Builders of gas cabinets, gas panels and process tools need to open high-purity gas and vacuum lines to change a component, then close them leak-tight without elastomers. They need a face seal gland: one half of a metal gasket joint, with a tube end that is welded into the line. It carries nitrogen, argon, hydrogen and silane. The line must purge quickly and shed no particles. A fitter tightens the joint with two spanners, one eighth of a turn past finger-tight, and fits a new gasket at each opening. The joint may be loaded to about 10 kN.

| Item | Target or limit |
|---|---|
| Yearly volume | 50,000 |
| Working pressure of the gland, to ASME B31.3 | 350 bar, up to 200 °C |
| Vacuum | 1e-9 mbar |
| Roughness of gas-wetted surfaces | Ra 0.4 µm or finer |
| Length, tube end to gasket | 21 mm at most |
| Straight tube end for the weld clamp | 6 mm at least |

| It must fit | Given sizes |
|---|---|
| Line tube | 6.35 mm outside, 0.89 mm wall |
| Gasket, annealed nickel | 11.9 mm outside, 5.6 mm hole, 0.7 mm thick |
| Opposite half of the joint | presses the gasket on a 7.85 mm circle |
| Female nut, 9/16-18 | thread leaves a 12.75 mm passage; back bore 9.1 mm; thrust face 4.8 mm behind the gasket's near face |
| Gasket retainer | clips on an 11.4 mm diameter |

The designer's answer:

**What the joint asks of the gland**

Two loads matter. The nut squeezes the gland against the gasket with up to 10 kN, and the gas tries to burst the tube end and part the joint. At 350 bar the parting force inside the seal circle is 35 MPa × π/4 × 7.85² = 1.7 kN, well under the clamp load. The burst load therefore sizes the tube wall, and the clamp load governs the stress between nut and gasket.

The squeeze is small. The thread's pitch is 1.41 mm, so an eighth of a turn advances the nut 0.18 mm. Shared between the two faces of the gasket, that is 0.09 mm of bite each. Errors on the sealing line have to be small against 0.09 mm.

**One piece, and how long a tube end**

The gland could be a head welded to a length of tube, or one solid piece. A welded head adds a second weld in the gas path that must be purged, polished and inspected. One piece avoids it, so the gland is a single turned body with a straight bore.

The tube end could be long enough to serve both a weld and a twin-ferrule fitting. Such a fitting swallows about 15 mm. The rest of the gland takes 8.6 mm, so the total would be 23.6 mm, over the 21 mm limit. I make it a weld end only: a 9.8 mm stub, 18.4 mm overall. About 9.5 mm of the stub is plain cylinder, against the 6 mm that the weld clamp needs.

**A round bead on the gasket**

Three faces could press the gasket:

- A flat face from the 5.6 mm hole to the 11.4 mm head covers 77 mm². It spreads 10 kN to 130 MPa, too little to press annealed nickel firmly into every tool mark.
- A sharp 90 degree ridge bites easily, but at 0.09 mm depth its contact is only 0.18 mm wide. A short scratch crosses it.
- A half-round bead of 0.4 mm radius makes a contact about 0.5 mm wide at the same depth. Over the 7.85 mm circle that is 12.5 mm², or about 800 MPa.

I take the round bead. Its centre lies in the end face, so it stands 0.4 mm proud. With crest and face each placed within 0.025 mm, it stands at least 0.35 mm proud. After the bite the face is still 0.26 mm clear of the gasket, so all the load stays on the bead. Its roots are blended at 0.25 mm.

Crest run-out is held to 0.02 mm, under a quarter of the bite. The crest is finished to Ra 0.1 µm.

**Where the nut bears**

The nut's thrust face fixes the shoulder 4.8 mm behind the crest. The collar is 12.65 mm in diameter. At its upper limit of 12.685 mm it still passes the nut's thread with 0.03 mm a side.

An 8.9 mm neck centres the nut's 9.1 mm back bore with 0.1 mm a side. A cone at 30 degrees from square leads the nut from the stub up to the neck, where a square step would catch it. The cone uses only 0.74 mm of length.

The corner between neck and shoulder needs a radius. A 0.25 mm radius on a plain neck would reach 9.4 mm diameter, and the nut's edge would ride on it. I cut a relief 0.9 mm wide, sloping in at 15 degrees and 0.17 mm deep after rounding. The flat shoulder then starts at 9.07 mm, just inside the nut's bore.

The nut bears on the ring from 9.1 to 12.15 mm, 51 mm², so 10 kN gives 196 MPa. The collar is 1.8 mm thick. Only about 2.7 kN of the nut load falls outside the 11.4 mm head, and it shears π × 11.4 × 1.8 = 64 mm² at 42 MPa.

**Steel that is both strong and weldable**

The gases and the weld call for a low-carbon stainless steel, 316L. Even annealed 316 yields at about 205 MPa, which leaves almost nothing over the 196 MPa on the shoulder, and the bead is pressed harder still. I order bar cold drawn to 380 MPa or more.

The weld anneals the stub again, so the stub is rated on annealed strength. The 4.6 mm bore follows the line tube's 4.57 mm and leaves a 0.875 mm wall. With the smallest stub, the largest bore and 0.025 mm offset, the wall is (6.321 − 4.615)/2 − 0.025 = 0.828 mm. By ASME B31.3, P = 2St/(D − 0.8t):

- 316L alone, 108 MPa allowable at 200 °C: 316 bar, too low.
- 316, 133 MPa at 200 °C: 389 bar.

The order therefore asks for bar certified as both 316 and 316L: the strength of one for the rating, the low carbon of the other for the weld.

**The gas path**

The bore runs straight through with no step. At the seal end a 0.4 mm chamfer opens it to 5.4 mm, which cuts the ledge at the gasket's 5.6 mm hole from 0.5 to 0.1 mm a side. At the stub tip the bore edge is broken by only 0.05 mm and the outer edge rounded at 0.15 mm, so 0.675 mm of square wall is left to butt on the tube.

**Turning it from bar**

Every face is either functional or polished, so a forged blank would still be turned all over. At 50,000 a year, bar-fed CNC turning suits the part, though more than two thirds of the bar becomes chips.

The stub side and bore are cut first. Diameters rise toward the collet, and only the shallow relief needs an undercutting tool. The part is then gripped by its stub in a second collet for the head and bead. The bead is never a parted face, and one full-radius insert sweeps its crest so that no two cuts meet there.

The bore is honed, the bead polished, and the whole part electropolished. Electropolishing removes about 0.01 mm from each surface, so the stub is turned to 6.37 mm and the bore honed to 4.58 mm.

**Fitting it in the line**

Nothing is bought in for the gland but its cap, which isn't in the model yet. The fitter supplies the nut, gasket and opposite half.

1. Slide the nut over the stub, thread toward the head. It cannot be added after welding.
2. Uncap the bead, then weld the stub to the line with argon flowing inside.
3. Lay in a new gasket, or clip its retainer on the 11.4 mm head, which has a 0.4 mm lead-in.
4. Run the nut up by hand, then turn it an eighth with a spanner while a second holds the other half.
5. Test with helium and purge.

**Check against the brief**

| Target | Verdict |
|---|---|
| 50,000 a year | Not shown: bar-fed turning without hand assembly suits it, but cycle times, honing and polishing included, have to be worked out |
| 350 bar to 200 °C | Met by calculation: 389 bar at 200 °C with the thinnest wall; the allowable stress is to be confirmed in the code's table |
| 10 kN joint load | Met at the shoulder, 196 MPa against 380 MPa yield, or about 270 MPa at 200 °C if it falls as annealed 316's does; to be worked out and tested in the head, which the nut tries to roll about the smaller bead circle, and at the bead, whose contact pressure of about 800 MPa is above that yield and could flatten it: unless a contact calculation clears it, the bead needs harder bar or a larger radius |
| 1e-9 mbar | To be tested with helium |
| Quick purge, no particles | Not shown: the purge time, with the gas space inside the bead, has to be worked out, and particles counted |
| Wetted Ra 0.4 µm | To be tested; bore and end face are specified at 0.25 µm |
| Length 21 mm | Met, 18.4 mm |
| Straight end 6 mm | Met, about 9.5 mm |
| Tube | Met, 6.35 mm outside; bore nominally 0.015 mm a side larger than the tube's |
| Gasket and opposite half | Met, crest on 7.85 mm |
| Nut | Met in the thread, 0.03 mm a side at the worst limit, and at the shoulder, 4.8 mm; a nut pushed to one side sits flat only if its bore edge is broken |
| Retainer | Met, 11.4 mm |

Weak spots:

- A line tube of 316L alone, at the same wall, would hold the joint below the gland's rating. The buyer must be asked whether the tube is certified as 316 too.
- There is no hard stop, so the fitter's angle sets the squeeze. The load it gives is still to be measured against 10 kN.
- One nick across the bead makes a leak that torque will not close. The gland travels capped, and a damaged one is cut out.
- A nut pushed fully to one side touches the relief's root by about 0.015 mm, so its bore edge must be broken. If the buyer's nut has a sharp edge, the relief must go deeper.
- A shallow ring of gas space remains between the bead and the gasket's hole.
- The stub is too short for a twin-ferrule fitting.

design.py (build123d, millimetres) builds the pieces and their assembly, and ends with product, the parts list, where each made piece names the folder of its shop programs. Its other words: order: each copy with the way it comes from, and how far; stands: false if it is held, hung or bolted down; part_of: the larger machine; yearly: how many are made in a year; spec: the ratings, loads, sizes and flows of such a product; tolerances: datums, sizes and fits that matter, by piece.

FILE: design.py
from math import radians, tan

from build123d import *


LENGTH = 18.4  # stub tip to bead crest
BORE_D = 4.6  # 1/4 face seal
STUB_D = 6.35  # weld end for 1/4 inch tube
STUB_L = 9.8  # for welding; too short for a twin-ferrule port
CONE_ANGLE = 30  # from square
NECK_D = 8.9  # centres a 1/4 face seal nut by its 9.1 back bore
RELIEF_W = 0.9  # undercut that lets the nut sit flat on the shoulder
RELIEF_ANGLE = 15
COLLAR_D = 12.65  # passes the nut's 9/16-18 thread
COLLAR_L = 1.8
HEAD_D = 11.4  # takes a 1/4 gasket retainer
HEAD_L = 4.8  # 1/4 face seal: shoulder to bead crest
HEAD_CHAMFER = 0.4  # lead-in for the retainer
BEAD_D = 7.85  # crest circle of the 1/4 face seal
BEAD_R = 0.4  # half-round sealing bead
FLARE = 0.4  # eases the bore out toward the gasket's 5.6 hole
BLEND_R = 0.25  # roots and corners
TIP_R = 0.15
MOUTH_BREAK = 0.05

NECK_Z = STUB_L + (NECK_D - STUB_D) / 2 * tan(radians(CONE_ANGLE))
SHOULDER_Z = LENGTH - HEAD_L
RELIEF_Z = SHOULDER_Z - RELIEF_W
RELIEF_D = NECK_D - 2 * RELIEF_W * tan(radians(RELIEF_ANGLE))
HEAD_Z = SHOULDER_Z + COLLAR_L
FACE_Z = LENGTH - BEAD_R
AXIS_HEIGHT = COLLAR_D / 2

MATERIAL = "stainless steel 316L"  # as ordered below; grade only
BAR_ORDER = "dual-certified 316/316L, cold drawn to 380 MPa yield or more"  # drawn for shoulder and bead
RATED_BAR = 350  # the stub, annealed by its weld, allows 389 with its thinnest wall at 200 C (ASME B31.3, 316: 133 MPa)
BAKE_C = 200
BEAD_RA = 0.1
WETTED_RA = 0.25
SEAL_PLACE = 0.025  # crest and end face from the shoulder: the bead stands 0.35 to 0.45 proud


def gland_section():
    """Half section: x is the radius, y runs from the stub tip to the bead."""
    with BuildSketch() as section:
        Polygon(
            (BORE_D / 2, FACE_Z), (BORE_D / 2, 0),  # bore
            (STUB_D / 2, 0), (STUB_D / 2, STUB_L),  # stub
            (NECK_D / 2, NECK_Z), (NECK_D / 2, RELIEF_Z), (RELIEF_D / 2, SHOULDER_Z),  # neck and relief
            (COLLAR_D / 2, SHOULDER_Z), (COLLAR_D / 2, HEAD_Z),  # collar
            (HEAD_D / 2, HEAD_Z), (HEAD_D / 2, FACE_Z),  # head
            align=None,
        )
        with Locations((BEAD_D / 2, FACE_Z)):
            Circle(BEAD_R)

        def corner(diameter, z):
            return section.vertices().sort_by_distance((diameter / 2, z))[0]

        fillet(section.vertices().filter_by_position(Axis.Y, STUB_L, HEAD_Z), BLEND_R)
        fillet([corner(BEAD_D + side * 2 * BEAD_R, FACE_Z) for side in (-1, 1)], BLEND_R)
        fillet(corner(STUB_D, 0), TIP_R)
        chamfer(corner(HEAD_D, FACE_Z), HEAD_CHAMFER)
        chamfer(corner(BORE_D, FACE_Z), FLARE)
        chamfer(corner(BORE_D, 0), MOUTH_BREAK)
    return section.sketch


def make_gland():
    section = gland_section()
    with BuildPart() as gland:
        with BuildSketch(Plane.XZ):
            add(section)
        revolve(axis=Axis.Z)
    return gland.part


if __name__ == "__main__":
    gland = make_gland()
    assembly = Compound(children=[
        Location((0, 0, AXIS_HEIGHT), (0, 90, 0)) * gland,  # Gland-1
    ])

product = {
    "name": "Metal gasket face seal gland with tube stub, 1/4 inch",
    "yearly": 50000,
    "pieces": {"Gland": {"folder": "gland", "material": MATERIAL, "finish": "polished stainless steel"}},  # electropolished
    "order": [{"put": ["Gland-1"]}],
    "stands": False,
    "part_of": "high-purity gas line",
    "spec": {
        "size": [LENGTH, COLLAR_D, COLLAR_D],
        "grams": 6,
        "mates": [["Gland-1", "face seal 1/4 gland"], ["Gland-1", "weld end 6.35"]],
        "vacuum": ["Gland-1"],
        "wetted": ["Gland-1"],
        "meets": ["N2", "Ar", "H2", "SiH4"],
        "mbar": 1e-9,
        "bar": RATED_BAR,
        "stock": BAR_ORDER,
        "bake_c": BAKE_C,
        "celsius": [5, BAKE_C],
        "loads": [{"in": "Gland-1", "bar": RATED_BAR}],
        "flows": [{"of": "nitrogen", "bar": RATED_BAR, "bore": 4.5,
                   "in": [1, 0, AXIS_HEIGHT], "out": [FACE_Z - 1, 0, AXIS_HEIGHT]}],
    },
    "tolerances": {"Gland": {
        "general": "ISO 2768-fH",
        "datums": [[(NECK_D + COLLAR_D) / 4, 0, SHOULDER_Z], [STUB_D / 2, 0, STUB_L / 2]],
        "features": [
            {"at": [STUB_D / 2, 0, STUB_L / 2], "size": "js10", "ra": 0.4},
            {"at": [BORE_D / 2, 0, LENGTH / 2], "size": "JS9", "position": 0.05, "ra": WETTED_RA},
            {"at": [NECK_D / 2, 0, (NECK_Z + RELIEF_Z) / 2], "size": "js10"},
            {"at": [COLLAR_D / 2, 0, (SHOULDER_Z + HEAD_Z) / 2], "size": "js10"},
            {"at": [HEAD_D / 2, 0, (HEAD_Z + FACE_Z) / 2], "size": "js10", "position": 0.05},
            {"at": [(BORE_D + BEAD_D) / 4, 0, FACE_Z], "place": SEAL_PLACE, "ra": WETTED_RA},  # end face
            {"at": [BEAD_D / 2, 0, LENGTH], "place": SEAL_PLACE, "ra": BEAD_RA},  # crest of the sealing bead
        ],
        "notes": [
            f"Bead: R{BEAD_R} within a form zone of 0.02, Ra {BEAD_RA}; no scratch, pit, step or flat at 10x",
            f"Bead crest: axial run-out 0.02 to A; circle {BEAD_D} +-0.05, position 0.05 to B",
            "All limits hold after electropolishing",
        ],
    }},
}
